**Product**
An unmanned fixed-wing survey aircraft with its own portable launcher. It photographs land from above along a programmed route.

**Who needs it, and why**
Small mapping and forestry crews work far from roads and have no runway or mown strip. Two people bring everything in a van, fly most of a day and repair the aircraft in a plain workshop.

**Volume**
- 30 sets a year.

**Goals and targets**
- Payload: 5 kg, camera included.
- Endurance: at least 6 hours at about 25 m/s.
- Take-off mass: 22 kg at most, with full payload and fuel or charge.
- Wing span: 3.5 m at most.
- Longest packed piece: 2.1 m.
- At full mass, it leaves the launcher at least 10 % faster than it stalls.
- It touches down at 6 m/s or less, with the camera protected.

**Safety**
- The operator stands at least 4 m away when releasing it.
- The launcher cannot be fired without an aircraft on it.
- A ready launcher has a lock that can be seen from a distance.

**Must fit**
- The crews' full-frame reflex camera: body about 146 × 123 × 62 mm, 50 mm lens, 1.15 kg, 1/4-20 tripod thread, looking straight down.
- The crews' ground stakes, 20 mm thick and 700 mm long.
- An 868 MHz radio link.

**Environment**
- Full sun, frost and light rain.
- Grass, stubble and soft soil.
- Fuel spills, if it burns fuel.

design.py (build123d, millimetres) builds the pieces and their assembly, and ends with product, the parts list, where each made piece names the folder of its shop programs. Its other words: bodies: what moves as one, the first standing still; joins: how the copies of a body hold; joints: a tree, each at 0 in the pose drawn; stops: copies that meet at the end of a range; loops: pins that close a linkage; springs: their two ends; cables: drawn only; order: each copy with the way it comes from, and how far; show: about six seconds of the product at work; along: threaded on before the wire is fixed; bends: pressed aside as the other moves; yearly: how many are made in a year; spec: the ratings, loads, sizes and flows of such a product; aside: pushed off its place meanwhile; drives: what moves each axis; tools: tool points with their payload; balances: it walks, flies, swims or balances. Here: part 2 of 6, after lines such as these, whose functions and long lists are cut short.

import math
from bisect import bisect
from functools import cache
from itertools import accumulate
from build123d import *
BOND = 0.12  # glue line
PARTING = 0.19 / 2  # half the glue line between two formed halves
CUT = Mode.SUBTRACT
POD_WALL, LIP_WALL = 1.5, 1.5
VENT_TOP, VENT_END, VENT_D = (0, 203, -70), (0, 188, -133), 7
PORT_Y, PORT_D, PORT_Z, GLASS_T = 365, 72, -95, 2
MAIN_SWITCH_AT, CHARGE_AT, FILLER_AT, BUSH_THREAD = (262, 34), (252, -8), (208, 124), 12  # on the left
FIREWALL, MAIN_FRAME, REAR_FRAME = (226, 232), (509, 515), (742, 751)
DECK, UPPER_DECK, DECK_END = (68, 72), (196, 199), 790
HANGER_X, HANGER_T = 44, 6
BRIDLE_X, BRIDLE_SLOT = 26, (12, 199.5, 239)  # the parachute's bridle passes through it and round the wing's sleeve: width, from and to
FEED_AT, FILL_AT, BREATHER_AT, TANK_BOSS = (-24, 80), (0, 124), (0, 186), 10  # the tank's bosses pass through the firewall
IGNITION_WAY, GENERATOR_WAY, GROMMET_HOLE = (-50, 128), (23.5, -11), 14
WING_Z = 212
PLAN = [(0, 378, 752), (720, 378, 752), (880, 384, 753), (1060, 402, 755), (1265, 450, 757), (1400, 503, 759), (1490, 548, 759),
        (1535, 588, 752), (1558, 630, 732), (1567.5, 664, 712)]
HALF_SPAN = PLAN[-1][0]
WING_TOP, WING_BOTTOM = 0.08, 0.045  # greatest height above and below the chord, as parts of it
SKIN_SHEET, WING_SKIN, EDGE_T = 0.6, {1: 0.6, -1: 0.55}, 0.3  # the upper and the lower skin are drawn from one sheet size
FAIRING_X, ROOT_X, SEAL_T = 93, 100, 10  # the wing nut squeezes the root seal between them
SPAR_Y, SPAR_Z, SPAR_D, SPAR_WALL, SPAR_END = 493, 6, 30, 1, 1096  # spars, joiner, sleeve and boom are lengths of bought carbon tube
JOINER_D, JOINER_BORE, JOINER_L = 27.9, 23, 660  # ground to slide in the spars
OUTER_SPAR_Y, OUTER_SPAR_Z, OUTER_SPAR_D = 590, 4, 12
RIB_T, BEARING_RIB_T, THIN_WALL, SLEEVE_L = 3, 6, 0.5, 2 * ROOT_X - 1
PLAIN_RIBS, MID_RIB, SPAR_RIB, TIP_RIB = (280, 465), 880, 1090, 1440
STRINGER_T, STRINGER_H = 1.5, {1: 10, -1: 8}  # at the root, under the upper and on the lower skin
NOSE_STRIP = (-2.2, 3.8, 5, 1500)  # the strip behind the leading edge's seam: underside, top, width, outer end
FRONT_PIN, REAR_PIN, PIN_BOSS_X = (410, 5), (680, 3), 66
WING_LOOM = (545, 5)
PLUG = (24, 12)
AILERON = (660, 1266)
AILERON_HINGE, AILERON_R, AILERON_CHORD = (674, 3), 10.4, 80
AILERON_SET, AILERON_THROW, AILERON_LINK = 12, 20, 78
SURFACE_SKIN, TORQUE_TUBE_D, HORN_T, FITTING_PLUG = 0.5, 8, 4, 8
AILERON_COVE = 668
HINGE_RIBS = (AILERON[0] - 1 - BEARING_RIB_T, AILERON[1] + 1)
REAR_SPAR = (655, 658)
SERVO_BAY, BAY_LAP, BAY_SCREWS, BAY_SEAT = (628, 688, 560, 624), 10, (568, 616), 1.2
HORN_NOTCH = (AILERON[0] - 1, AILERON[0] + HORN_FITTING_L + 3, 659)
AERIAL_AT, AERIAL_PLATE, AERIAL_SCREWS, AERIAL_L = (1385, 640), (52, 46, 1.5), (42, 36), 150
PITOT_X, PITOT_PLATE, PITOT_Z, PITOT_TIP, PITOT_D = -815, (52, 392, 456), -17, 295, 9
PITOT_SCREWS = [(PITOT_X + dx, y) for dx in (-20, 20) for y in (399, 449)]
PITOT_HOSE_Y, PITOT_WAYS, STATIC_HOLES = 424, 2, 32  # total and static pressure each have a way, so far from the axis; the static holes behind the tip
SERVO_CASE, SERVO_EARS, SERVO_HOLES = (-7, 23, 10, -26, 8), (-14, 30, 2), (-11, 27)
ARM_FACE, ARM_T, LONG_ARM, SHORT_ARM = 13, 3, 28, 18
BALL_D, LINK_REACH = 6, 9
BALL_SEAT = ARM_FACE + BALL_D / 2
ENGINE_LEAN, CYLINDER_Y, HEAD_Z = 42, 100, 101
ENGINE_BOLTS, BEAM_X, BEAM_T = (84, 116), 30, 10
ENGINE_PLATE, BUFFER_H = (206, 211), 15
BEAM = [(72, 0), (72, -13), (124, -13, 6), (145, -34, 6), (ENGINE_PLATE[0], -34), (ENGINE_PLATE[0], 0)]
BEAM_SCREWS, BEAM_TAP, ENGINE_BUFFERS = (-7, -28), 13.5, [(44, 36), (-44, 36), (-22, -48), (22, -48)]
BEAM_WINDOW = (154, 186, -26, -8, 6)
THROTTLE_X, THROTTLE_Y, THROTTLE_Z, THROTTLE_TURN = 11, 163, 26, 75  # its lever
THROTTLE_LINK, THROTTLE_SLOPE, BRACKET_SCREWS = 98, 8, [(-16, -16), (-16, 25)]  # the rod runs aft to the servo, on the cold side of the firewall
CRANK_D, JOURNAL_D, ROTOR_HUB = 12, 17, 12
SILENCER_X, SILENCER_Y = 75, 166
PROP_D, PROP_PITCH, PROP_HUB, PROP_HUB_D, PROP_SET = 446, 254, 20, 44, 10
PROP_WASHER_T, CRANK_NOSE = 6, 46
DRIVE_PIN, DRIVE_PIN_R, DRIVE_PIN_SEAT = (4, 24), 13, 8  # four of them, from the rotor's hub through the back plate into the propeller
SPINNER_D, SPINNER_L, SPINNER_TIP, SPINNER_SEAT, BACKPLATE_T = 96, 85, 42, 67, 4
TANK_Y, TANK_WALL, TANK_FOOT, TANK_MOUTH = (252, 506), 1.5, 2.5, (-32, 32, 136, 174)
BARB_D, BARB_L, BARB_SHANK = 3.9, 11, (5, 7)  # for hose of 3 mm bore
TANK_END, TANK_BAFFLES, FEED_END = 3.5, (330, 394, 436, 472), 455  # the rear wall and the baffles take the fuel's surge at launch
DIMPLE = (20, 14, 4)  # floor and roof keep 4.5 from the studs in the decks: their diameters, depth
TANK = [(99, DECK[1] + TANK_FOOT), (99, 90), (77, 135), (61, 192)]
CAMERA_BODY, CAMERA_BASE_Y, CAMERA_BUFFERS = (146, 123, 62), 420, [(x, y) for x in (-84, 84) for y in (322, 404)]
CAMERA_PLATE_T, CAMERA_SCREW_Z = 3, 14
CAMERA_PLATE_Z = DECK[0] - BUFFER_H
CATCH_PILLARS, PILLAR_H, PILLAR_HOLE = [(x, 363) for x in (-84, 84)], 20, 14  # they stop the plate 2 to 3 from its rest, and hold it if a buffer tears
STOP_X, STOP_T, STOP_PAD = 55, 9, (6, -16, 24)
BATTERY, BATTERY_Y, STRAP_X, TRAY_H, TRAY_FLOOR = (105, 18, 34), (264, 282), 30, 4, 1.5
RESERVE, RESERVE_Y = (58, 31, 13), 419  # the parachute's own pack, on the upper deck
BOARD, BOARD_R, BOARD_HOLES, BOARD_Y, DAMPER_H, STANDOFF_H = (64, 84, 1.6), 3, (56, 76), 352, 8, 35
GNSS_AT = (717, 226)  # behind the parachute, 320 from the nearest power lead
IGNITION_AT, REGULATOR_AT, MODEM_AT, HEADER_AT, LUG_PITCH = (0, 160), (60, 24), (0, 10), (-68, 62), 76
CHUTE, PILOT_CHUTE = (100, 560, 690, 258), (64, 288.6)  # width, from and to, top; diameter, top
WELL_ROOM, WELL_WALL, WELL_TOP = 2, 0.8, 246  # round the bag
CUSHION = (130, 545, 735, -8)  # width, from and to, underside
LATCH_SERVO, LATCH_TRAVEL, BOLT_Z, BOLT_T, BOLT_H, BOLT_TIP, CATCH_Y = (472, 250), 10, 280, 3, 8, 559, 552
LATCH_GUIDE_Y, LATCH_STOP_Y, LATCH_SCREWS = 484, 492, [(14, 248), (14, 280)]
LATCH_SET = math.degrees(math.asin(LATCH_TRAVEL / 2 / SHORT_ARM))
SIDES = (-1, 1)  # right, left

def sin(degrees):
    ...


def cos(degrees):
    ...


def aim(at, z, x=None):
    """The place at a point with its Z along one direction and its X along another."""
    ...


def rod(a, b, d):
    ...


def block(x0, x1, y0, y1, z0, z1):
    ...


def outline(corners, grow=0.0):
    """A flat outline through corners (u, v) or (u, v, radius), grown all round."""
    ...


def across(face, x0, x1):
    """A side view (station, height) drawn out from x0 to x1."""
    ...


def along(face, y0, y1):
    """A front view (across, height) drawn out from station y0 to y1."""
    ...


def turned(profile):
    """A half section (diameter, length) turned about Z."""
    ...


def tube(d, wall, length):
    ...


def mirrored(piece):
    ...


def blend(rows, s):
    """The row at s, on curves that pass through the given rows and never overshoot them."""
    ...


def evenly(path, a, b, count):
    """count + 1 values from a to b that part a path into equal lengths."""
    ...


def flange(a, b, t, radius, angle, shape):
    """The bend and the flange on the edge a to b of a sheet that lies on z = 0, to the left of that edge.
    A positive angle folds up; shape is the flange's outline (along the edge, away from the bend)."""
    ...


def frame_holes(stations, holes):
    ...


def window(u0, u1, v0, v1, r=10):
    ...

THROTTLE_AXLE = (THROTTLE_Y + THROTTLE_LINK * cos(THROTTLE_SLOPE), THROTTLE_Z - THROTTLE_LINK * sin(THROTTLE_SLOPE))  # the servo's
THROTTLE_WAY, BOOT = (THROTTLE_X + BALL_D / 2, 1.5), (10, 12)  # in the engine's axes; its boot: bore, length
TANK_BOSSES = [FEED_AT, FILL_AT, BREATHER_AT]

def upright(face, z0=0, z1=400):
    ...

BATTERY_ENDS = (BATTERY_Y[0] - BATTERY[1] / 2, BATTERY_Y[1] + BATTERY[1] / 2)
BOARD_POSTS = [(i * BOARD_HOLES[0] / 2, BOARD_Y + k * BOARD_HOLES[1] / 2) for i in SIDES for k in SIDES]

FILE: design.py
def make_sleeve_hanger():
    top = WING_Z + SPAR_Z + SPAR_D / 2 + 10
    with BuildPart() as hanger:
        add(across(outline([(440, UPPER_DECK[1]), (MAIN_FRAME[0], UPPER_DECK[1]), (MAIN_FRAME[0], top), (SPAR_Y - 18, top, 12)]), -HANGER_T / 2, HANGER_T / 2))
        add(rod((-9, SPAR_Y, WING_Z + SPAR_Z), (9, SPAR_Y, WING_Z + SPAR_Z), SPAR_D + 0.2), mode=CUT)
        add(block(-9, 9, SPAR_Y, MAIN_FRAME[0] + 1, WING_Z + SPAR_Z - SPAR_D / 2 - 0.1, WING_Z + SPAR_Z + SPAR_D / 2 + 0.1), mode=CUT)
    return hanger.part


def make_joiner_sleeve():
    return tube(SPAR_D, SPAR_WALL, SLEEVE_L)


def make_wing_joiner():
    return tube(JOINER_D, (JOINER_D - JOINER_BORE) / 2, JOINER_L)


# ---------------------------------------------------------------- tank, camera, latch and equipment
TANK_FRONT = FIREWALL[0] - 2  # of its bosses


def make_tank():
    """4.4 litres of sintered nylon. Its mouth lets the powder out and the sealing resin in, and its feed pipe is straight, so that a wire clears it."""
    corners = [(x, z, 7) for x, z in TANK] + [(-x, z, 7) for x, z in TANK[::-1]]
    floor, top, body = TANK[0][1], TANK[-1][1], along(outline(corners), *TANK_Y)
    dimples = [*((x, y, floor, 1, DIMPLE[0]) for x, y in CAMERA_BUFFERS + CATCH_PILLARS), *((x, y, top, -1, DIMPLE[1]) for x, y in BOARD_POSTS)]
    with BuildPart() as tank:
        add(body)
        add([along(outline(corners, -TANK_WALL), TANK_Y[0] + TANK_WALL, TANK_Y[1] - TANK_END), along(window(*TANK_MOUTH), TANK_Y[0] - 1, TANK_Y[0] + 3)], mode=CUT)
        for y in TANK_BAFFLES:
            baffle = along(outline(corners, -TANK_WALL / 2), y, y + 1)
            add(baffle.cut(*frame_holes((y, y + 1), [(0, floor + 4, 36), (0, top - 4, 30), (-42, 124, 36), (42, 124, 36)])))
        add([body & rod((x, y, z + way), (x, y, z + way * (DIMPLE[2] + TANK_WALL)), d + 2 * TANK_WALL) for x, y, z, way, d in dimples])
        add([rod((x, y, z - way), (x, y, z + way * DIMPLE[2]), d) for x, y, z, way, d in dimples], mode=CUT)
        add([block(side * 58, side * 72, y, y + 30, DECK[1], DECK[1] + TANK_FOOT + 0.5) for side in SIDES for y in (262, 380)])
        add([rod((x, TANK_FRONT, z), (x, TANK_Y[0] + 1, z), TANK_BOSS) for x, z in TANK_BOSSES])
        add(rod((FEED_AT[0], TANK_Y[0], FEED_AT[1]), (FEED_AT[0], FEED_END, FEED_AT[1]), 5.6))
        add([rod((x, TANK_FRONT, z), (x, end, z), 3) for (x, z), end in zip(TANK_BOSSES, (FEED_END + 1, TANK_Y[0] + 3, TANK_Y[0] + 3))], mode=CUT)
        add([rod((x, TANK_FRONT - 1, z), (x, TANK_FRONT + BARB_SHANK[1] + 1, z), BARB_SHANK[0] - 0.05) for x, z in TANK_BOSSES], mode=CUT)
    return tank.part


def make_tank_lid():
    u0, u1, v0, v1 = TANK_MOUTH
    with BuildPart() as lid:
        add(along(window(u0 - 6, u1 + 6, v0 - 6, v1 + 6, 16), TANK_Y[0] - TANK_WALL - BOND, TANK_Y[0] - BOND))
        add(along(window(u0 + 0.2, u1 - 0.2, v0 + 0.2, v1 - 0.2, 9.8), TANK_Y[0] - 1, TANK_Y[0] + TANK_WALL))
    return lid.part


def barb(z):
    """The half section of a nipple that stands on z."""
    return [(3.2, z), (3.2, z + 5), (BARB_D, z + 5), (3, z + BARB_L - 2)]


def make_hose_barb():
    (d, length) = BARB_SHANK
    return turned([(2, -length), (d - 0.6, -length), (d, 1 - length), (d, 0), (8, 0), (8, 2), *barb(2), (2, BARB_L)])


def make_filler():
    """It seals itself when the pump's probe is drawn out."""
    return turned([(0, -18 - BARB_L + 2), *((d, -18 - z) for d, z in barb(0)[::-1]), (10, -18), (10, -9), (BUSH_THREAD, -9), (BUSH_THREAD, 0), (16, 0), (16, 1), (14, 2), (6, 2), (6, -2), (0, -2)])


def lugged_box(length, width, height):
    """A unit that stands on z = 0, with a lug at each end."""
    with BuildPart() as unit:
        with BuildSketch():
            RectangleRounded(length, width, 3)
        extrude(amount=height)
        with BuildSketch():
            SlotOverall(LUG_PITCH + 10, 12)
            with GridLocations(LUG_PITCH, 0, 2, 1):
                Circle(1.7, mode=CUT)
        extrude(amount=2)
    return unit.part


def make_ignition():
    return lugged_box(62, 40, 22)


def make_regulator():
    with BuildPart() as unit:
        add(lugged_box(60, 36, 17))
        add([block(x - 1.5, x + 1.5, -20, 20, 11, 18) for x in range(-24, 25, 6)], mode=CUT)
    return unit.part


def make_modem():
    return lugged_box(60, 36, 14)


def make_header_tank():
    with BuildPart() as unit:
        add(lugged_box(56, 14, 6))
        add(rod((-29, 0, 17), (29, 0, 17), 32))
        add([Pos(x, 0, 0) * turned([(0, 30), (3.2, 30), *barb(33), (0, 31 + BARB_L)]) for x in (-20, 20)])
    return unit.part


def make_gnss():
    return turned([(0, 0), (46, 0), (46, 9), (38, 14), (0, 14)])


def make_battery():
    with BuildPart() as pack:
        Box(*BATTERY)
        fillet(pack.edges().filter_by(Axis.X), 3)
    return pack.part


def make_reserve_pack():
    with BuildPart() as pack:
        Box(*RESERVE)
        fillet(pack.edges().filter_by(Axis.X), 3)
    return pack.part


TRAY_Z = DECK[0] - TRAY_H


def make_battery_tray():
    """With the deck it forms two straight tunnels, through which the straps are pushed."""
    with BuildPart() as tray:
        add(block(-BATTERY[0] / 2, BATTERY[0] / 2, *BATTERY_ENDS, TRAY_Z, DECK[0]))
        add([block(x - 9, x + 9, 0, 999, TRAY_Z + TRAY_FLOOR, DECK[0]) for x in (-STRAP_X, STRAP_X)], mode=CUT)
        add(upright(window(-15, 15, BATTERY_ENDS[0] + 5, BATTERY_ENDS[1] - 5, 5)), mode=CUT)
    return tray.part


def make_battery_strap():
    (y0, y1), z0, z1 = BATTERY_ENDS, TRAY_Z - BATTERY[2], TRAY_Z + TRAY_FLOOR
    with BuildPart() as strap:
        add(across(window(y0 - 1.2, y1 + 1.2, z0 - 1.2, z1 + 1.2, 1.5), -8, 8))
        add(across(window(y0, y1, z0, z1, 0.3), -9, 9), mode=CUT)
    return strap.part


def make_board():
    with BuildPart() as board:
        with BuildSketch():
            RectangleRounded(*BOARD[:2], BOARD_R)
            with GridLocations(*BOARD_HOLES, 2, 2):
                Circle(1.6, mode=CUT)
        extrude(amount=BOARD[2])
    return board.part


def make_power_board():
    return make_board()


def make_autopilot_board():
    return make_board()


def make_barometer_cap():
    """Glued over the barometer, it shuts out the bay's air."""
    with BuildPart() as cap:
        add([upright(window(-3, 3, -3.6, 3.6, 1), 0, 3.5), rod((0, 0, 0), (0, 0, 9), 2.8)])
        add([block(-2, 2, -2.6, 2.6, 0, 2.5), rod((0, 0, 0), (0, 0, 9), 1.2)], mode=CUT)
    return cap.part


def make_static_port():
    return turned([(1.2, 0), (4.8, 0), (4.8, -PANEL_SEAT), (10, -PANEL_SEAT), (10, -3), (2.2, -3), (2.2, -9), (1.2, -9)])


CAMERA_PLATE_W, CAMERA_PLATE_Y, CAMERA_TAB = 2 * CAMERA_BUFFERS[-1][0] + 28, CAMERA_BUFFERS[0][1] - 10, (150, 66)
CAMERA_BEND_R = 3
CAMERA_PLATE_FLAT = [(-CAMERA_PLATE_W / 2, CAMERA_PLATE_Y, 8), (CAMERA_PLATE_W / 2, CAMERA_PLATE_Y, 8), (CAMERA_PLATE_W / 2, CAMERA_BASE_Y - 7, 6),
                     (CAMERA_TAB[0] / 2, CAMERA_BASE_Y - 7), (CAMERA_TAB[0] / 2, CAMERA_BASE_Y - CAMERA_BEND_R), (-CAMERA_TAB[0] / 2, CAMERA_BASE_Y - CAMERA_BEND_R),
                     (-CAMERA_TAB[0] / 2, CAMERA_BASE_Y - 7), (-CAMERA_PLATE_W / 2, CAMERA_BASE_Y - 7, 6)]
CAMERA_PLATE_WINDOW = window(-58, 58, 328, 392, 12)
CAMERA_FOLD = (CAMERA_PLATE_FLAT[4], CAMERA_PLATE_FLAT[5], CAMERA_PLATE_T, CAMERA_BEND_R, -90,
               [(0, 0), (CAMERA_TAB[0], 0), (CAMERA_TAB[0], CAMERA_TAB[1] - 8), (CAMERA_TAB[0] - 8, CAMERA_TAB[1]), (8, CAMERA_TAB[1]), (0, CAMERA_TAB[1] - 8)])
CAMERA_SCREW_DROP = CAMERA_PLATE_Z - CAMERA_PLATE_T - CAMERA_SCREW_Z
CAMERA_PLATE_HOLES = [*((x, y, 4.5) for x, y in CAMERA_BUFFERS), *((x, y, PILLAR_HOLE) for x, y in CATCH_PILLARS)]
PAD_Y = CAMERA_BASE_Y + CAMERA_PLATE_T + 1


def make_camera_plate():
    with BuildPart() as plate:
        add(upright(outline(CAMERA_PLATE_FLAT), 0, CAMERA_PLATE_T))
        add(flange(*CAMERA_FOLD))
        add([upright(CAMERA_PLATE_WINDOW, -1, 5), *(rod((x, y, -1), (x, y, 5), d) for x, y, d in CAMERA_PLATE_HOLES)], mode=CUT)
        add(rod((0, CAMERA_BASE_Y - 1, -CAMERA_SCREW_DROP), (0, CAMERA_BASE_Y + 5, -CAMERA_SCREW_DROP), 6.8), mode=CUT)
    return plate.part


def make_camera_stop():
    """At launch the plate's tab moves 1 aft and lies on the pad, level with the payload's centre: this knee takes the push to deck and main frame."""
    front, back = PAD_Y + STOP_PAD[0], MAIN_FRAME[0]
    with BuildPart() as knee:
        add(across(outline([(front, DECK[0]), (back, DECK[0]), (back, -50), (back - 12, -50, 6), (front, STOP_PAD[1] - 4, 3)]), -STOP_T / 2, STOP_T / 2))
        add([rod((-9, y, z), (9, y, z), 30) for y, z in ((488, 16), (456, 42))], mode=CUT)
    return knee.part


def make_stop_pad():
    with BuildPart() as pad:
        add(block(-STOP_T / 2, STOP_T / 2, PAD_Y, PAD_Y + STOP_PAD[0], *STOP_PAD[1:]))
    return pad.part


def make_camera():
    """A full-frame reflex camera with a 50 mm lens, looking down; tripod thread 1/4-20 UNC."""
    (w, h, t), back = CAMERA_BODY, CAMERA_PLATE_Z - CAMERA_PLATE_T - 3.5
    with BuildPart() as camera:
        top = CAMERA_BASE_Y - h
        add(upright(outline([(-w / 2, CAMERA_BASE_Y, 6), (w / 2, CAMERA_BASE_Y, 6), (w / 2, top + 24, 14), (34, top + 20), (22, top, 6), (-22, top, 6),
                             (-34, top + 20), (-w / 2, top + 24, 14)]), back - t, back))
        add(upright(window(-w / 2 + 1, -40, top + 28, CAMERA_BASE_Y - 2, 12), back - t - 20, back - t + 1))
        add(Pos(0, PORT_Y, back - t + 1) * turned([(0, 0), (66, 0), (66, -12), (72, -14), (72, -46), (64, -48), (64, -56), (54, -56), (50, -50), (0, -50)]))
        add(rod((0, CAMERA_BASE_Y - 8, CAMERA_SCREW_Z), (0, CAMERA_BASE_Y + 1, CAMERA_SCREW_Z), 6.35), mode=CUT)
    return camera.part


def soft_pack(w, y0, y1, z0, z1):
    with BuildPart() as pack:
        add(block(-w / 2, w / 2, y0, y1, z0, z1))
        fillet(pack.edges(), 14)
    return pack.part


def make_parachute():
    """The bag, and on it the pilot chute, whose spring the shut hatch holds down."""
    (d, top), y = PILOT_CHUTE, (CHUTE[1] + CHUTE[2]) / 2
    with BuildPart() as parachute:
        add([soft_pack(*CHUTE[:3], DECK[1], CHUTE[3]), rod((0, y, CHUTE[3] - 1), (0, y, top), d)])
    return parachute.part


def make_parachute_well():
    """A smooth shaft that keeps the leads off the bag. Its shelf carries the satellite receiver."""
    (w, y0, y1, _), (y, z) = CHUTE, GNSS_AT
    plan = lambda room: window(-w / 2 - room, w / 2 + room, y0 - room, y1 + room, 8 + room)
    with BuildPart() as well:
        add([upright(plan(WELL_ROOM + WELL_WALL), DECK[1], WELL_TOP), upright(plan(WELL_ROOM + 3), DECK[1], DECK[1] + 1.5)])
        add(block(-24, 24, y1, REAR_FRAME[0] - BOND, z - 1.5, z))
        add([across(outline([(y1, z - 1), (REAR_FRAME[0] - BOND, z - 1), (REAR_FRAME[0] - BOND, z - 8), (y1, z - 24)]), x, x + 1.5) for x in (-22, 20.5)])
        add([upright(plan(WELL_ROOM)), along(window(-BRIDLE_X - 8, BRIDLE_X + 8, BRIDLE_SLOT[1], 300), y0 - 9, y0)], mode=CUT)
    return well.part


def make_cushion():
    return soft_pack(*CUSHION, DECK[0])


LATCH_PIN = (LATCH_SERVO[0] + LATCH_TRAVEL / 2, LATCH_SERVO[1] + SHORT_ARM * cos(LATCH_SET))
LATCH_SERVO_X = -BOLT_T / 2 - 0.3 - ARM_FACE
LATCH_SERVO_PLACE = aim((LATCH_SERVO_X, *LATCH_SERVO), (1, 0, 0), (0, -1, 0))


def make_latch_bolt():
    (y, z), low, high = LATCH_PIN, BOLT_Z - BOLT_H / 2, BOLT_Z + BOLT_H / 2
    with BuildPart() as bolt:
        add(across(outline([(y - 6.5, z - 7, 3), (y + 6.5, z - 7, 3), (y + 6.5, low), (BOLT_TIP - 2, low), (BOLT_TIP, low + 2), (BOLT_TIP, high - 2),
                            (BOLT_TIP - 2, high), (y - 6.5, high, 3)]), -BOLT_T / 2, BOLT_T / 2))
        with BuildSketch(Plane.YZ):
            with Locations((y, z + 0.3)):
                SlotCenterToCenter(2, 4, rotation=90)
            with Locations((LATCH_STOP_Y + LATCH_TRAVEL / 2, BOLT_Z)):
                SlotCenterToCenter(LATCH_TRAVEL - 0.2, 3.2)
        extrude(amount=BOLT_T, both=True, mode=CUT)
    return bolt.part


def servo_window():
    x0, x1, w = SERVO_CASE[:3]
    return window(x0 - 1, x1 + 1, -w / 2 - 1, w / 2 + 1, 2.6)


def plug_hole(play=0.1):
    return window(-PLUG[0] / 2 - play, PLUG[0] / 2 + play, -PLUG[1] / 2 - play, PLUG[1] / 2 + play, 2)

def servo_cuts(place, pilot):
    """The window for a servo's case and the holes for its two screws."""
    return [place * upright(servo_window(), SERVO_CASE[3] - 1, SERVO_CASE[4] + 2), *(place * rod((x, 0, -12), (x, 0, 10), pilot) for x in SERVO_HOLES)]


def make_latch_housing():
    back, (y, z), x = MAIN_FRAME[0], LATCH_SERVO, LATCH_SERVO_X
    with BuildPart() as housing:
        add(block(x - 6, x, y - 34, back, z - 10, z + 10))
        add(block(x - 6, 20, back - 2, back, z - 10, BOLT_Z + 8))
        add(block(x - 6, x, LATCH_GUIDE_Y + 4, back, z, BOLT_Z + 4))
        add(block(-7, 7, LATCH_GUIDE_Y, back, BOLT_Z - 8, BOLT_Z + 8))
        add(block(-BOLT_T / 2 - 0.2, BOLT_T / 2 + 0.2, 400, 600, BOLT_Z - BOLT_H / 2 - 0.2, BOLT_Z + BOLT_H / 2 + 0.2), mode=CUT)
        add(rod((-8, LATCH_STOP_Y, BOLT_Z), (8, LATCH_STOP_Y, BOLT_Z), 3.1), mode=CUT)
        add(servo_cuts(LATCH_SERVO_PLACE, 1.7), mode=CUT)
        add(frame_holes((back - 2, back), [(u, v, 3.4) for u, v in LATCH_SCREWS]), mode=CUT)
    return housing.part


def make_switch():
    with BuildPart() as switch:
        add(block(-6.5, 6.5, -4, 4, -13, -POD_WALL - 0.4))
        add(block(-5, 5, -0.4, 0.4, -18, -13))
        add(turned([(0, -3), (9, -3), (9, -POD_WALL - 0.1), (6, -POD_WALL - 0.1), (6, 5), (2.7, 5), (3.3, 13.5), (0, 14.7)]))
    return switch.part


PANEL_SEAT = POD_WALL + 0.3  # under the curved shell


def make_main_switch():
    with BuildPart() as switch:
        add([block(-14, 14, -9, 9, -22, -4), *(block(x - 0.4, x + 0.4, -7, 7, -28, -22) for x in (-9, 9))])
        add(turned([(0, -5), (15, -5), (15, -PANEL_SEAT), (BUSH_THREAD, -PANEL_SEAT), (BUSH_THREAD, 6), (4.5, 6), (5.5, 17), (0, 19)]))
    return switch.part


def make_charge_socket():  # with its cap shut
    return turned([(0, -18), (4, -18), (4, -13), (10, -13), (10, -9), (BUSH_THREAD, -9), (BUSH_THREAD, 0), (14.5, 0), (14.5, 2), (12, 3.5), (0, 3.5)])


# ---------------------------------------------------------------- engine and propeller
PORTS_Z = HEAD_Z - 12


def make_engine():
    """A four-stroke petrol single of 36 cm3, the size that turns this propeller, with its cylinder along Z."""
    y = CYLINDER_Y
    with BuildPart() as engine:
        add(aim((0, 0, 0), (0, 1, 0)) * turned([(JOURNAL_D + 0.2, 14), (30, 14), (30, 38), (36, 40), (38, 66), (50, 74), (50, 128), (44, 132), (0, 132), (0, 112), (JOURNAL_D + 0.2, 112)]))
        add(block(-BEAM_X - BEAM_T, BEAM_X + BEAM_T, 76, 124, 0, 6).cut(block(-10, 10, 0, 200, -1, 7)))
        add(block(-15, 15, 52, 76, 12, 36))  # cam box
        add(rod((0, y, 16), (0, y, HEAD_Z), 42))
        add([rod((0, y, z), (0, y, z + 1.6), d) for z, d in zip(range(40, 85, 5), (50, 52, 54, 56, 57, 58, 58, 58, 58))])
        add([upright(window(-31, 31, y - 30, y + 36, 22), z, z + 2.4) for z in (HEAD_Z - 16, HEAD_Z - 11, HEAD_Z - 6)])
        add(upright(window(-26, 26, y - 23, y + 33, 18), HEAD_Z - 4, HEAD_Z + 2))
        for side in SIDES:  # rocker covers and push-rod tubes
            cover = upright(window(-7, 7, -19, 19, 6.5), 0, 13)
            add(Location((side * 12, y + 2, HEAD_Z), (7, side * 8, side * -12)) * cover.fillet(4, cover.faces().sort_by(Axis.Z)[-1].edges()))
            add(Location((side * 12, y + 2, HEAD_Z), (7, side * 8, side * -12)) * rod((0, 0, 10), (0, 0, 15), 5.5))
            add(rod((side * 8, 60, 34), (side * 9, y - 17, HEAD_Z + 2), 6))
        add(rod((0, y + 20, HEAD_Z), (0, y + 31, HEAD_Z + 14), 10))  # plug cap
        add([rod((-9, y + 16, PORTS_Z), (-9, THROTTLE_Y, PORTS_Z), 12), rod((-9, THROTTLE_Y, PORTS_Z + 6.5), (-9, THROTTLE_Y, 36), 13)])  # intake
        add(block(-21, 7, THROTTLE_Y - 11, THROTTLE_Y + 11, THROTTLE_Z - 12, THROTTLE_Z + 12))  # carburettor
        add([rod((-9, THROTTLE_Y, THROTTLE_Z - 22), (-9, THROTTLE_Y, THROTTLE_Z), 16), rod((-32, THROTTLE_Y, THROTTLE_Z), (-20, THROTTLE_Y, THROTTLE_Z), BARB_D)])
        add(rod((-10.1, THROTTLE_Y, THROTTLE_Z), (8, THROTTLE_Y, THROTTLE_Z), 10.1), mode=CUT)
        add([rod((14, y + 12, PORTS_Z), (14, y + 45, PORTS_Z), 13), rod((10, y + 38, PORTS_Z), (40, y + 38, PORTS_Z), 12)])  # exhaust elbow
        add([rod((side * (BEAM_X + BEAM_T / 2), b, -1), (side * (BEAM_X + BEAM_T / 2), b, 7), 4.3) for side in SIDES for b in ENGINE_BOLTS], mode=CUT)
    return engine.part


def make_silencer():
    x, y = SILENCER_X, SILENCER_Y
    with BuildPart() as silencer:
        add(Pos(x, y, 0) * turned([(8, -52), (11, -52), (11, -34), (30, -26), (30, 30), (14, 40), (0, 40), (0, -40), (8, -40)]))
        add([rod((x, y, 32), (48, CYLINDER_Y + 38, PORTS_Z), 11), Pos(48, CYLINDER_Y + 38, PORTS_Z) * Solid.make_sphere(7.5)])
        add(rod((40, CYLINDER_Y + 38, PORTS_Z), (46, CYLINDER_Y + 38, PORTS_Z), 16))
    return silencer.part


def make_exhaust_hose():
    return tube(15, 2.2, 56)


def make_hose_clip():
    return tube(16.5, 0.8, 6)


def make_vent_hose():
    """The breather's free end. It is drawn out through the cowl's hole and its grommet pushed over it; it slips out again when the cowl comes off."""
    return tube(VENT_D, 1.8, math.dist(VENT_TOP, VENT_END))


VENT = aim(VENT_TOP, Vector(VENT_END) - Vector(VENT_TOP))


def make_vent_grommet():
    return turned([(VENT_D - 0.1, 11), (14, 11), (14, 12.6), (VENT_D + 3.1, 12.6), (VENT_D + 3.1, 17.4), (14, 17.4), (13, 19.4), (VENT_D - 0.1, 19.4)])


def grommet_section(bore):
    t = FIREWALL[1] - FIREWALL[0]
    return [(bore, -1.5), (18, -1.5), (18, 0), (GROMMET_HOLE, 0), (GROMMET_HOLE, t), (16, t), (14.5, t + 1.5), (bore, t + 1.5)]


def make_firewall_grommet():  # it is tight on a lead of 4
    return turned(grommet_section(4))


def make_throttle_boot():
    """A grommet with a thin cone: the rod slides in its nose, and the cone follows the rod's swing."""
    (bore, length), slope = BOOT, math.tan(math.radians(THROTTLE_SLOPE))
    lever = THROTTLE_Y - SHORT_ARM * sin(THROTTLE_TURN / 2 + THROTTLE_SLOPE), THROTTLE_Z - SHORT_ARM * cos(THROTTLE_TURN / 2 + THROTTLE_SLOPE)
    nose = aim((0, THROTTLE_WAY[1] - lever[1] + slope * (FIREWALL[0] - length - lever[0]), -length), (0, slope, 1), (1, 0, 0))
    cone = lambda root, tip: Solid.make_loft([Wire.make_circle(root / 2, Plane.XY.offset(-1.5)), Wire.make_circle(tip / 2, Plane(nose))])
    with BuildPart() as boot:
        add([turned(grommet_section(bore)), cone(bore + 1.6, 5.6), nose * rod((0, 0, -2), (0, 0, 0), 5.6)])
        add([cone(bore, 4), nose * rod((0, 0, -3), (0, 0, 1), 2.8)], mode=CUT)
    return boot.part


def make_crankshaft():
    """Its M8 nut, at 15 N m, clamps propeller, back plate and the generator's rotor on the journal's shoulder with 10 kN. A flat drives the rotor, and four pins the propeller."""
    with BuildPart() as shaft:
        add(turned([(0, -110), (JOURNAL_D, -110), (JOURNAL_D, -ROTOR_HUB), (CRANK_D, -ROTOR_HUB), (CRANK_D, -1), (8, -1), (8, CRANK_NOSE - 1), (7, CRANK_NOSE), (0, CRANK_NOSE)]))
        add(block(5, 7, -7, 7, -ROTOR_HUB, 0), mode=CUT)
    return shaft.part


DRIVE_PINS = [(DRIVE_PIN_R * cos(a), DRIVE_PIN_R * sin(a)) for a in range(45, 360, 90)]


def pin_holes(z0, z1, play=0.0):
    return [rod((x, y, z0), (x, y, z1), DRIVE_PIN[0] + play) for x, y in DRIVE_PINS]


def make_generator_rotor():
    with BuildPart() as rotor:
        add(turned([(CRANK_D + 0.04, 0), (36, 0), (36, -8), (62, -8), (62, -34), (55, -34), (55, -ROTOR_HUB), (CRANK_D + 0.04, -ROTOR_HUB)]))
        add(block(5.02, 7, -4, 4, -ROTOR_HUB, 0))
        add(pin_holes(-DRIVE_PIN_SEAT, 0), mode=CUT)
    return rotor.part


def make_generator_stator():
    with BuildPart() as stator:
        add(turned([(29.96, -15), (38, -15), (38, -37), (29.96, -37)]))
        with PolarLocations(22.3, 12):
            with Locations((0, 0, -24)):
                Box(8.4, 7, 16)
    return stator.part


def make_throttle_lever():
    with BuildPart() as lever:
        add(rod((0, 0, -21), (0, 0, -ARM_T), 10))
        add(upright(arm_outline(SHORT_ARM, 6), -ARM_T, 0))
        add(rod((SHORT_ARM, 0, -9), (SHORT_ARM, 0, 1), 2), mode=CUT)
    return lever.part


THROTTLE_SERVO_PLACE = aim((THROTTLE_X - ARM_FACE, *THROTTLE_AXLE), (1, 0, 0), (0, 0, -1))
BEAM_FACE = outline(BEAM)


def make_throttle_bracket():
    (x, y, z), back = THROTTLE_SERVO_PLACE.position, FIREWALL[1]
    low, high = BRACKET_SCREWS[0][1] - 6, BRACKET_SCREWS[1][1] + 6
    with BuildPart() as bracket:
        add([across(outline([(back, low), (y + 10, low, 5), (y + 10, high, 5), (back, high)]), x - 6, x), along(window(BRACKET_SCREWS[0][0] - 6, x - 1, low, high, 2), back, back + 2)])
        add(upright(outline([(x - 1, back + 1), (x - 18, back + 1), (x - 1, y - 8)]), z - 9, z - 7))
        add(servo_cuts(THROTTLE_SERVO_PLACE, 1.7), mode=CUT)
        add(frame_holes((back, back + 2), [(u, v, 3.4) for u, v in BRACKET_SCREWS]), mode=CUT)
    return bracket.part


def make_engine_beam():
    end = ENGINE_PLATE[0]
    with BuildPart() as beam:
        add(across(BEAM_FACE, -BEAM_T / 2, BEAM_T / 2))
        add(across(window(*BEAM_WINDOW), -BEAM_T, BEAM_T), mode=CUT)
        add([rod((0, y, -20), (0, y, 1), 4) for y in ENGINE_BOLTS], mode=CUT)
        add([rod((0, end - BEAM_TAP, z), (0, end + 1, z), 4) for z in BEAM_SCREWS], mode=CUT)
    return beam.part


BEAM_SCREW_SPOTS = [(side * (BEAM_X + BEAM_T / 2), z) for side in SIDES for z in BEAM_SCREWS]


def make_engine_plate():
    with BuildPart() as plate:
        add(along(outline([(55, 46, 10), (-55, 46, 10), (-44, -36, 20), (-27, -58, 8), (27, -58, 8), (44, -36, 20)]), *ENGINE_PLATE))
        add(along(window(-20, 20, -34, 32, 14), 0, 300), mode=CUT)
        add(frame_holes(ENGINE_PLATE, [(x, z, 4.5) for x, z in ENGINE_BUFFERS + BEAM_SCREW_SPOTS]), mode=CUT)
    return plate.part


BLADE = [(14, 24, 15, 38), (30, 27, 12, 36), (50, 30, 8, 32), (85, 36, 6.5, None), (125, 38, 5.5, None), (165, 33, 4.2, None), (195, 25, 3, None),
         (214, 16, 2, None), (PROP_D / 2, 6, 1, None)]  # radius, chord, thickness, angle at the root


def make_propeller():
    middle = BACKPLATE_T + PROP_HUB / 2
    with BuildPart() as prop:
        for r, chord, thick, angle in BLADE:
            angle = angle or math.degrees(math.atan(PROP_PITCH / (2 * math.pi * r)))
            with BuildSketch(Plane((r, 0, middle), x_dir=(0, cos(angle), sin(angle)), z_dir=(1, 0, 0))):
                Ellipse(chord / 2, thick / 2)
        blade = loft()
        add(blade.rotate(Axis.Z, 180))
        add(rod((0, 0, BACKPLATE_T), (0, 0, BACKPLATE_T + PROP_HUB), PROP_HUB_D))
        add([rod((0, 0, -1), (0, 0, 40), 8.1), rod((0, 0, BACKPLATE_T + PROP_HUB), (0, 0, 40), PROP_HUB_D), rod((0, 0, -5), (0, 0, BACKPLATE_T), 100)], mode=CUT)
        add(pin_holes(0, DRIVE_PIN[1] - DRIVE_PIN_SEAT + 1, 0.1), mode=CUT)
    return prop.part


BACKPLATE = [(8.1, 0), (SPINNER_D, 0), (SPINNER_D, 1.5), (SPINNER_D - 4.4, 1.5), (SPINNER_D - 4.4, BACKPLATE_T - 0.5), (SPINNER_D - 5.4, BACKPLATE_T), (8.1, BACKPLATE_T)]


def make_backplate():
    with BuildPart() as plate:
        add(turned(BACKPLATE))
        add(pin_holes(0, BACKPLATE_T, 0.1), mode=CUT)
    return plate.part


PROP_WASHER = [(8.1, 0), (PROP_HUB_D, 0), (PROP_HUB_D, PROP_WASHER_T / 2), (18, PROP_WASHER_T), (8.1, PROP_WASHER_T)]


def make_propeller_washer():
    """It spreads the nut's 10 kN over the whole hub, at 7 MPa. Friction then carries 45 N m, and the pins alone 25, against firing peaks of up to 25."""
    return turned(PROP_WASHER)


def make_spinner():
    """Its hollow tip takes the starter's cone."""
    r, tip = SPINNER_D / 2, SPINNER_TIP / 2
    with BuildPart() as spinner:
        with BuildSketch(Plane.XZ):
            with BuildLine():
                ThreePointArc((r, 1.5), (r - 7, 46), (tip, SPINNER_L))
                Polyline((tip, SPINNER_L), (tip - 3, SPINNER_L), (tip - 7, SPINNER_SEAT + 3), (2.7, SPINNER_SEAT + 3), (2.7, SPINNER_SEAT), (tip - 4.5, SPINNER_SEAT),
                         (tip - 2, SPINNER_L - 5), (tip + 0.5, SPINNER_L - 5))
                ThreePointArc((tip + 0.5, SPINNER_L - 5), (r - 9, 45.5), (r - 2, 5))
                Polyline((r - 2, 5), (r - 2, 1.5), (r, 1.5))
            make_face()
        revolve(axis=Axis.Z)
        add(across(outline([(-16, 0), (16, 0), (16, 26, 6), (-16, 17, 6)]), 20, 60), mode=CUT)
        add(across(outline([(16, 0), (-16, 0), (-16, 26, 6), (16, 17, 6)]), -60, -20), mode=CUT)
    return spinner.part


PROP_NUT_AT = BACKPLATE_T + PROP_HUB + PROP_WASHER_T
SPINNER_NUT_L, SPINNER_NUT_FLATS, SPINNER_NUT_TAP = SPINNER_SEAT - PROP_NUT_AT - 6.8, 13, 15


def make_spinner_nut():
    with BuildPart() as nut:
        with BuildSketch():
            RegularPolygon(SPINNER_NUT_FLATS / 2, 6, major_radius=False)
        extrude(amount=SPINNER_NUT_L)
        add([rod((0, 0, 0), (0, 0, SPINNER_NUT_TAP), 8), rod((0, 0, 0), (0, 0, SPINNER_NUT_L), 5)], mode=CUT)
    return nut.part


# ---------------------------------------------------------------- servos and links
def arm_outline(length, hub=4.2, tip=3.2):
    with BuildSketch() as arm:
        Circle(hub)
        with Locations((length, 0)):
            Circle(tip)
        Polygon((0, -hub + 0.2), (length, -tip + 0.2), (length, tip - 0.2), (0, hub - 0.2), align=None)
    return arm.face()


def make_servo():
    (x0, x1, w, z0, z1), (e0, e1, t) = SERVO_CASE, SERVO_EARS
    with BuildPart() as case:
        add(upright(window(x0, x1, -w / 2, w / 2, 1), z0, z1))
        add(upright(window(e0, e1, -w / 2 + 1, w / 2 - 1, 1), 0, t))
        add([rod((x, 0, -1), (x, 0, 3), 2.4) for x in SERVO_HOLES], mode=CUT)
        add(rod((0, 0, z1 - 6), (0, 0, z1 + 1), 5.1), mode=CUT)
    return case.part


def make_servo_output(length):
    """The 25-tooth spline with its aluminium arm along X, tapped M2."""
    with BuildPart() as output:
        add(rod((0, 0, SERVO_CASE[4] - 5.9), (0, 0, ARM_FACE - 1), 5))
        add(rod((0, 0, SERVO_CASE[4] + 0.3), (0, 0, ARM_FACE - 1), 8))
        add(upright(arm_outline(length), ARM_FACE - ARM_T, ARM_FACE))
        add(rod((length, 0, 0), (length, 0, 20), 2), mode=CUT)
    return output.part


def make_link_ball():
    with BuildPart() as ball:
        Sphere(BALL_D / 2 - 0.2)
        Cylinder(1.9, BALL_D)
        Cylinder(1.05, 2 * BALL_D, mode=CUT)
    return ball.part


def make_link_socket():
    with BuildPart() as socket:
        Cylinder(4.4, 3)
        add(aim((0, 0, 0), (1, 0, 0)) * turned([(0, 3.4), (2.8, 3.4), (5, 6.5), (5, LINK_REACH + 8), (3, LINK_REACH + 8), (3, LINK_REACH - 1.5), (0, LINK_REACH - 1.5)]))
        Sphere(BALL_D / 2 - 0.16, mode=CUT)
    return socket.part


class Link:
    """A servo whose arm, push rod and horn form a parallelogram. place: the servo's ears; arm and run: directions of the arm and of the rod."""

    def __init__(self, frame, place, arm, length, run, span):
        self.case, self.span = frame * place, span
        way = lambda v: (frame * Pos(v)).position - frame.position
        self.axis, arm, run = Plane(self.case).z_dir, way(arm), way(run)
        self.output = aim(self.case.position, self.axis, arm)
        self.pin = self.case.position + self.axis * BALL_SEAT + arm * length
        self.horn = self.pin + run * span
        self.sockets = [aim(self.pin, self.axis, run), aim(self.horn, self.axis, -run)]
        self.rod = aim(self.pin + run * LINK_REACH, -run)


# ---------------------------------------------------------------- wing, drawn for the left side about its chord plane
def foil(f):
    """Height of a four-digit section at the part f of its chord, as a part of the greatest."""
    return 10 * (0.2969 * math.sqrt(max(f, 0)) - 0.126 * f - 0.3516 * f ** 2 + 0.2843 * f ** 3 - 0.1036 * f ** 4)


def foil_sizes(le, te, high, depth, sweep=0):
    """Leading edge, trailing edge, greatest height and edge height of one side of a section, depth under the skin."""
    if depth <= EDGE_T:
        return le + depth, te, high - depth, EDGE_T - depth
    run_out = (depth - EDGE_T) * (te - le) / (2.42 * high)
    return le + depth * math.hypot(1, sweep), te - run_out, high - depth + 0.3 * EDGE_T, 0


def foil_edge(x, sizes, face):
    """One side of a section, from the leading to the trailing edge; face is 1 above and -1 below."""
    le, te, high, edge = sizes
    parts = [(1 - cos(180 * k / 16)) / 2 for k in range(17)]
    points = [Vector(x, le + f * (te - le), face * (high * foil(f) + edge * f)) for f in parts]
    ways = [Vector(0, 0, face * high * 0.2915), (points[-1] - points[-2]) * 0.25]
    return Edge.make_spline(points, ways, parameters=list(range(17)), scale=False)


def foil_half(x, sizes, face, skirt=0.0):
    """That side closed on the chord plane, or by a skirt that runs on beyond it."""
    edge = foil_edge(x, sizes, face)
    a, b = edge @ 0, edge @ 1
    if not skirt:
        return Wire([edge, *Wire.make_polygon([b, (x, b.Y, 0), a], close=False).edges()])
    brink = b.Y + 0.45 * (b.Y - a.Y) / (2.42 * sizes[2] + 2) - 0.2
    corners = [b, (x, brink, -face * 0.45), (x, brink + skirt / 8, -face * skirt), (x, a.Y - skirt / 8, -face * skirt), a]
    return Wire([edge, *Wire.make_polygon(corners, close=False).edges()])


def foil_face(top, bottom):
    """A whole section as a side view (station, height)."""
    upper, lower = foil_edge(0, top, 1), foil_edge(0, bottom, -1)
    ends = [Edge.make_line(upper @ k, lower @ k) for k in (0, 1) if (upper @ k - lower @ k).length > 1e-4]
    return Plane.YZ.to_local_coords(Face(Wire([upper, lower, *ends])))


def wing_sizes(x, face, depth=0.0):
    _, le, te = blend(PLAN, abs(x))
    sweep = le - blend(PLAN, abs(x) - 1)[1]
    return foil_sizes(le, te, (te - le) * (WING_TOP if face > 0 else WING_BOTTOM), depth, sweep)


def wing_height(x, y, face, depth=0.0):
    le, te, high, edge = wing_sizes(x, face, depth)
    f = (y - le) / (te - le)
    return face * (high * foil(f) + edge * f)


def wing_spot(x, y, face=-1):
    """The place on the skin at x and y, with its Z pointing out."""
    z = lambda u, v: wing_height(u, v, face)
    out = Vector(z(x + 0.5, y) - z(x - 0.5, y), z(x, y + 0.5) - z(x, y - 0.5), -1) * -face
    return aim((x, y, z(x, y)), out, Vector(0, 1, 0).cross(out))


def wing_face(x, depth=0.0):
    return foil_face(wing_sizes(x, 1, depth), wing_sizes(x, -1, depth))


@cache
def wing_half(face, depth=0.0, skirt=0.0):
    stations = evenly(lambda x: [v * k for v, k in zip(blend(PLAN, x), (1, 2, 2))], 0, HALF_SPAN - depth, 46)
    return Solid.make_loft([foil_half(x, wing_sizes(x, face, depth), face, skirt) for x in stations])


def add_wing_skin(face):
    add(wing_half(face) & block(ROOT_X, 2 * HALF_SPAN, 0, 999, face * PARTING, face * 50))
    add(wing_half(face, WING_SKIN[face], SKIRT), mode=CUT)


def wing_patch(x0, x1, face, outer, inner):
    """A layer along the skin, over a short span."""
    loft_at = lambda depth, more, skirt: Solid.make_loft([foil_half(x, wing_sizes(x, face, depth), face, skirt) for x in (x0 - more, (x0 + x1) / 2, x1 + more)])
    return loft_at(outer, 0, 1).cut(loft_at(inner, 1, 3))


UNDER_WING = {face: t + BOND for face, t in WING_SKIN.items()}
SKIRT = 4
AILERON_GAP = [(AILERON[0] - 1, AILERON_COVE, 1.6), (AILERON[1] + 1, AILERON_COVE, 1.6), (AILERON[1] + 1, 800), (AILERON[0] - 1, 800)]
UPPER_AILERON_GAP = [(HORN_NOTCH[0], HORN_NOTCH[2], 1.6), (HORN_NOTCH[1], HORN_NOTCH[2], 1.6), (HORN_NOTCH[1], AILERON_COVE), *AILERON_GAP[1:]]
AERIAL_SPOTS = {side: wing_spot(side * AERIAL_AT[0], AERIAL_AT[1]) for side in SIDES}
AERIAL_SCREW_SPOTS = [(i * AERIAL_SCREWS[0] / 2, k * AERIAL_SCREWS[1] / 2) for i in SIDES for k in SIDES]
PITOT_HOLES = [*((wing_spot(x, y), 2.6) for x, y in PITOT_SCREWS), (wing_spot(PITOT_X, PITOT_HOSE_Y), 10)]


LEDGE_X = (SERVO_BAY[0] - BAY_LAP / 2 - 0.5, SERVO_BAY[1] + BAY_LAP / 2 + 0.5)


def bay_holes(side):
    return [(wing_spot(side * x, y, 1), 2.6) for x in LEDGE_X for y in BAY_SCREWS]


def aerial_holes(side):
    return [(AERIAL_SPOTS[side], 14), *((AERIAL_SPOTS[side] * Pos(u, v), 2.6) for u, v in AERIAL_SCREW_SPOTS)]


@cache
def make_left_upper_skin():
    with BuildPart() as skin:
        add_wing_skin(1)
        add([upright(outline(UPPER_AILERON_GAP), -50, 50), upright(window(*SERVO_BAY, 6), -50, 50)], mode=CUT)
        add([spot * rod((0, 0, -4), (0, 0, 4), d) for spot, d in bay_holes(1)], mode=CUT)
    return skin.part


def make_right_upper_skin():
    return mirrored(make_left_upper_skin())


@cache
def make_left_lower_skin():
    with BuildPart() as skin:
        add_wing_skin(-1)
        add(upright(outline(AILERON_GAP), -50, 50), mode=CUT)
        add([spot * rod((0, 0, -4), (0, 0, 4), d) for spot, d in aerial_holes(1)], mode=CUT)
    return skin.part


def make_right_lower_skin():
    with BuildPart() as skin:
        add(make_left_lower_skin().mirror(Plane.YZ))
        add([spot * rod((0, 0, -4), (0, 0, 4), d) for spot, d in PITOT_HOLES], mode=CUT)
    return skin.part


# Ribs and spars
SPAR_HOLE, OUTER_SPAR_HOLE = (SPAR_Y, SPAR_Z, SPAR_D + 0.2), (OUTER_SPAR_Y, OUTER_SPAR_Z, OUTER_SPAR_D + 0.2)
LOOM_WAY, BUSH_HOLE = (*WING_LOOM, 14), (*AILERON_HINGE, TORQUE_TUBE_D + 2)
AILERON_SERVO_PLACE = aim((HINGE_RIBS[0] + BEARING_RIB_T, AILERON_HINGE[0] - AILERON_LINK, AILERON_HINGE[1]), (1, 0, 0), (0, -1, 0))


# Spruce stringers and webs part both skins into narrow strips. The skins are bonded and cured in the wing's jig at 50 C: they draw taut as they cool, and the sun does not wrinkle them.
UPPER_STATIONS, LOWER_STATIONS = (444, 477, 509, 541, 573, 605, 632), (440, 476, 509, 541, 573, 605, 632)
INNER_BAY, OUTER_BAY, TIP_BAY = (ROOT_X + BEARING_RIB_T, HINGE_RIBS[0]), (HINGE_RIBS[0] + BEARING_RIB_T, HINGE_RIBS[1]), (HINGE_RIBS[1] + BEARING_RIB_T, TIP_RIB)
STRINGER_ENDS = (SPAR_RIB, *[HINGE_RIBS[1]] * 2, *[TIP_RIB] * 4)
ORDINALS = ("First", "Second", "Third", "Fourth", "Fifth", "Sixth", "Seventh")
STRINGERS = {  # face, stations, from, to; the upper ones leave out the servo's bay, and the lower ones butt on its rib
    **{f"{name} stringer": (1, [y], INNER_BAY[0], end) for name, y, end in zip(ORDINALS[:4], UPPER_STATIONS, STRINGER_ENDS)},
    "Bay stringer": (1, UPPER_STATIONS[4:6], INNER_BAY[0], LEDGE_X[0] - BAY_LAP / 2 - BOND),
    **{name: (1, [y], LEDGE_X[1] + BAY_LAP / 2 + BOND, TIP_RIB) for name, y in zip(("Outer stringer", "Outer rear stringer"), UPPER_STATIONS[4:])},
    "Rear stringer": (1, UPPER_STATIONS[6:], INNER_BAY[0], TIP_RIB),
    "Inner lower stringer": (-1, LOWER_STATIONS, *INNER_BAY),
    **{f"{name} lower stringer": (-1, [y], OUTER_BAY[0], end) for name, y, end in zip(ORDINALS, LOWER_STATIONS, (*STRINGER_ENDS[:6], AERIAL_AT[0] - 30))}}
WEBS = {"Front web": (657, *INNER_BAY), "Middle web": (688, *INNER_BAY), "Rear web": (718, *INNER_BAY), "Front tip web": (672, TIP_BAY[0] + 2, TIP_RIB), "Rear tip web": (712, *TIP_BAY)}


def strip_edge(x, y, face):
    """Where a strip that stands at station y meets a skin."""
    return face * min(face * wing_height(x, y + side * STRINGER_T / 2, face, UNDER_WING[face] - 0.06) for side in SIDES)


def stringer_foot(x, y, face):
    """Its free edge; a stringer tapers with the chord."""
    _, le, te = blend(PLAN, x)
    return strip_edge(x, y, face) - face * STRINGER_H[face] * (te - le) / (PLAN[0][2] - PLAN[0][1])


def strip_stations(x0, x1):
    return [x0, *(x for x in range(PLAN[1][0], int(x1) - 20, 40) if x > x0), x1]


def stringer(name):
    """It is drawn about its own middle, with its glued edge at the root's height on z = 0."""
    face, (y, *_), x0, x1 = STRINGERS[name]
    edge = lambda height: [(x, height(x, y, face) - strip_edge(0, y, face)) for x in strip_stations(x0, x1)]
    with BuildPart() as strip:
        add(along(outline(edge(strip_edge) + edge(stringer_foot)[::-1]), -STRINGER_T / 2, STRINGER_T / 2))
    return strip.part


def web(name):
    """It stands between both skins, and is halved into the ribs that it crosses."""
    y, x0, x1 = WEBS[name]
    edge = lambda face: [(x, strip_edge(x, y, face)) for x in strip_stations(x0, x1)]
    with BuildPart() as strip:
        add(along(outline(edge(1) + edge(-1)[::-1]), -STRINGER_T / 2, STRINGER_T / 2))
        for x in (x for x in PLAIN_RIBS if x0 < x < x1):
            add(block(x - 0.1, x + RIB_T + 0.1, -2, 2, -50, web_middle(y) + 0.1), mode=CUT)
    return strip.part


def web_middle(y):
    return (strip_edge(0, y, 1) + strip_edge(0, y, -1)) / 2


def make_first_stringer():
    return stringer("First stringer")


def make_second_stringer():
    return stringer("Second stringer")


def make_third_stringer():
    return stringer("Third stringer")


def make_fourth_stringer():
    return stringer("Fourth stringer")


def make_bay_stringer():
    return stringer("Bay stringer")


def make_outer_stringer():
    return stringer("Outer stringer")


def make_outer_rear_stringer():
    return stringer("Outer rear stringer")


def make_rear_stringer():
    return stringer("Rear stringer")


def make_inner_lower_stringer():
    return stringer("Inner lower stringer")


def make_first_lower_stringer():
    return stringer("First lower stringer")


def make_second_lower_stringer():
    return stringer("Second lower stringer")


def make_third_lower_stringer():
    return stringer("Third lower stringer")


def make_fourth_lower_stringer():
    return stringer("Fourth lower stringer")


def make_fifth_lower_stringer():
    return stringer("Fifth lower stringer")


def make_sixth_lower_stringer():
    return stringer("Sixth lower stringer")


def make_seventh_lower_stringer():
    return stringer("Seventh lower stringer")


def make_front_web():
    return web("Front web")


def make_middle_web():
    return web("Middle web")


def make_rear_web():
    return web("Rear web")


def make_front_tip_web():
    return web("Front tip web")


def make_rear_tip_web():
    return web("Rear tip web")


def strip_front(x):
    """The station at which the nose strip's corners touch the skins."""
    sizes = [(wing_sizes(x, face, UNDER_WING[face] - 0.06), abs(z)) for face, z in zip(SIDES, NOSE_STRIP)]
    return max(le + (te - le) * (1.04 * z / high / 2.969) ** 2 for (le, te, high, _), z in sizes)


def make_nose_strip():
    """Both skins are bedded on it in thickened epoxy, so that it backs their seam."""
    low, high, width, end = NOSE_STRIP
    bend = [(x, strip_front(x)) for x in range(PLAN[1][0], end + 1, 30)]
    with BuildPart() as strip:
        with BuildSketch():
            with BuildLine():
                for aft in (0, width):
                    Line((ROOT_X, bend[0][1] + aft), (bend[0][0], bend[0][1] + aft))
                    Spline([(x, y + aft) for x, y in bend])
                for x, y in ((ROOT_X, bend[0][1]), bend[-1]):
                    Line((x, y), (x, y + width))
            make_face()
        extrude(amount=(high - low) / 2, both=True)
    return strip.part

def add_rib(x, t, holes, end=None):
    """A rib from x outwards, drawn about its own middle, with notches for nose strip, stringers and webs; holes: station, height, diameter."""
    low, high, width, _ = NOSE_STRIP
    nose = strip_front(x + t) + width + 0.05
    add(across(foil_face(*(wing_sizes(x + t, face, UNDER_WING[face]) for face in (1, -1))), -t / 2, t / 2))
    add(block(-t, t, end or wing_sizes(x + t, 1)[1] - 22, 900, -50, 50), mode=CUT)
    add([block(-t, t, 0, nose - 3, -50, 50), block(-t, t, 0, nose, low - 0.1, high + 0.1)], mode=CUT)
    add([rod((-t, y, z), (t, y, z), d) for y, z, d in holes], mode=CUT)
    notches = [(y, face * (min(face * stringer_foot(u, y, face) for u in (x, x + t)) - 0.1), face) for face, stations, x0, x1 in STRINGERS.values() if x0 < x < x1 for y in stations]
    for y, z, face in notches + [(y, web_middle(y) - 0.1, 1) for y, x0, x1 in WEBS.values() if x0 < x < x1]:
        add(block(-t, t, y - STRINGER_T / 2 - 0.1, y + STRINGER_T / 2 + 0.1, z, face * 50), mode=CUT)


def make_root_rib():
    t = BEARING_RIB_T
    with BuildPart() as rib:
        add_rib(ROOT_X, t, [SPAR_HOLE, (*FRONT_PIN, 5.2), (*REAR_PIN, 6.1), (456, 3, 22), (609, 3, 18)])
        add(across(plug_window(0.1), -t, t), mode=CUT)
    return rib.part


def make_plain_rib():
    with BuildPart() as rib:
        add_rib(PLAIN_RIBS[0], RIB_T, [SPAR_HOLE, LOOM_WAY, (416, 5, 22), (459, 4, 22), (589, 5, 18)])
    return rib.part


def make_servo_rib():
    with BuildPart() as rib:
        add_rib(HINGE_RIBS[0], BEARING_RIB_T, [SPAR_HOLE, LOOM_WAY, BUSH_HOLE, (416, 5, 22), (459, 3, 22), (644, 0, 10)])
        add(across(window(SERVO_BAY[2] - 1, SERVO_BAY[3] + 1, -4, 50, 6), -9, 9), mode=CUT)  # room for the servo
    return rib.part


def make_mid_rib():
    with BuildPart() as rib:
        add_rib(MID_RIB, RIB_T, [SPAR_HOLE, LOOM_WAY, OUTER_SPAR_HOLE, (420, 5, 20), (459, 4, 20)], REAR_SPAR[0])
    return rib.part


def make_spar_rib():
    with BuildPart() as rib:
        add_rib(SPAR_RIB, RIB_T, [SPAR_HOLE, LOOM_WAY, OUTER_SPAR_HOLE, (460, 4, 16)], REAR_SPAR[0])
    return rib.part


def make_hinge_rib():
    with BuildPart() as rib:
        add_rib(HINGE_RIBS[1], BEARING_RIB_T, [LOOM_WAY, OUTER_SPAR_HOLE, BUSH_HOLE, (493, 4, 16)])
    return rib.part


def make_tip_rib():
    with BuildPart() as rib:
        add_rib(TIP_RIB, RIB_T, [OUTER_SPAR_HOLE, (652, 3, 12)])
    return rib.part


def make_rear_spar():
    stations = [HINGE_RIBS[0] + BEARING_RIB_T, MID_RIB, SPAR_RIB, HINGE_RIBS[1]]
    edge = lambda face: [(x, wing_height(x, REAR_SPAR[1], face, UNDER_WING[face] - 0.02)) for x in stations]
    with BuildPart() as spar:
        add(along(outline(edge(1) + edge(-1)[::-1]), -RIB_T / 2, RIB_T / 2))
    return spar.part


def make_main_spar():
    return tube(SPAR_D, SPAR_WALL, SPAR_END - ROOT_X)
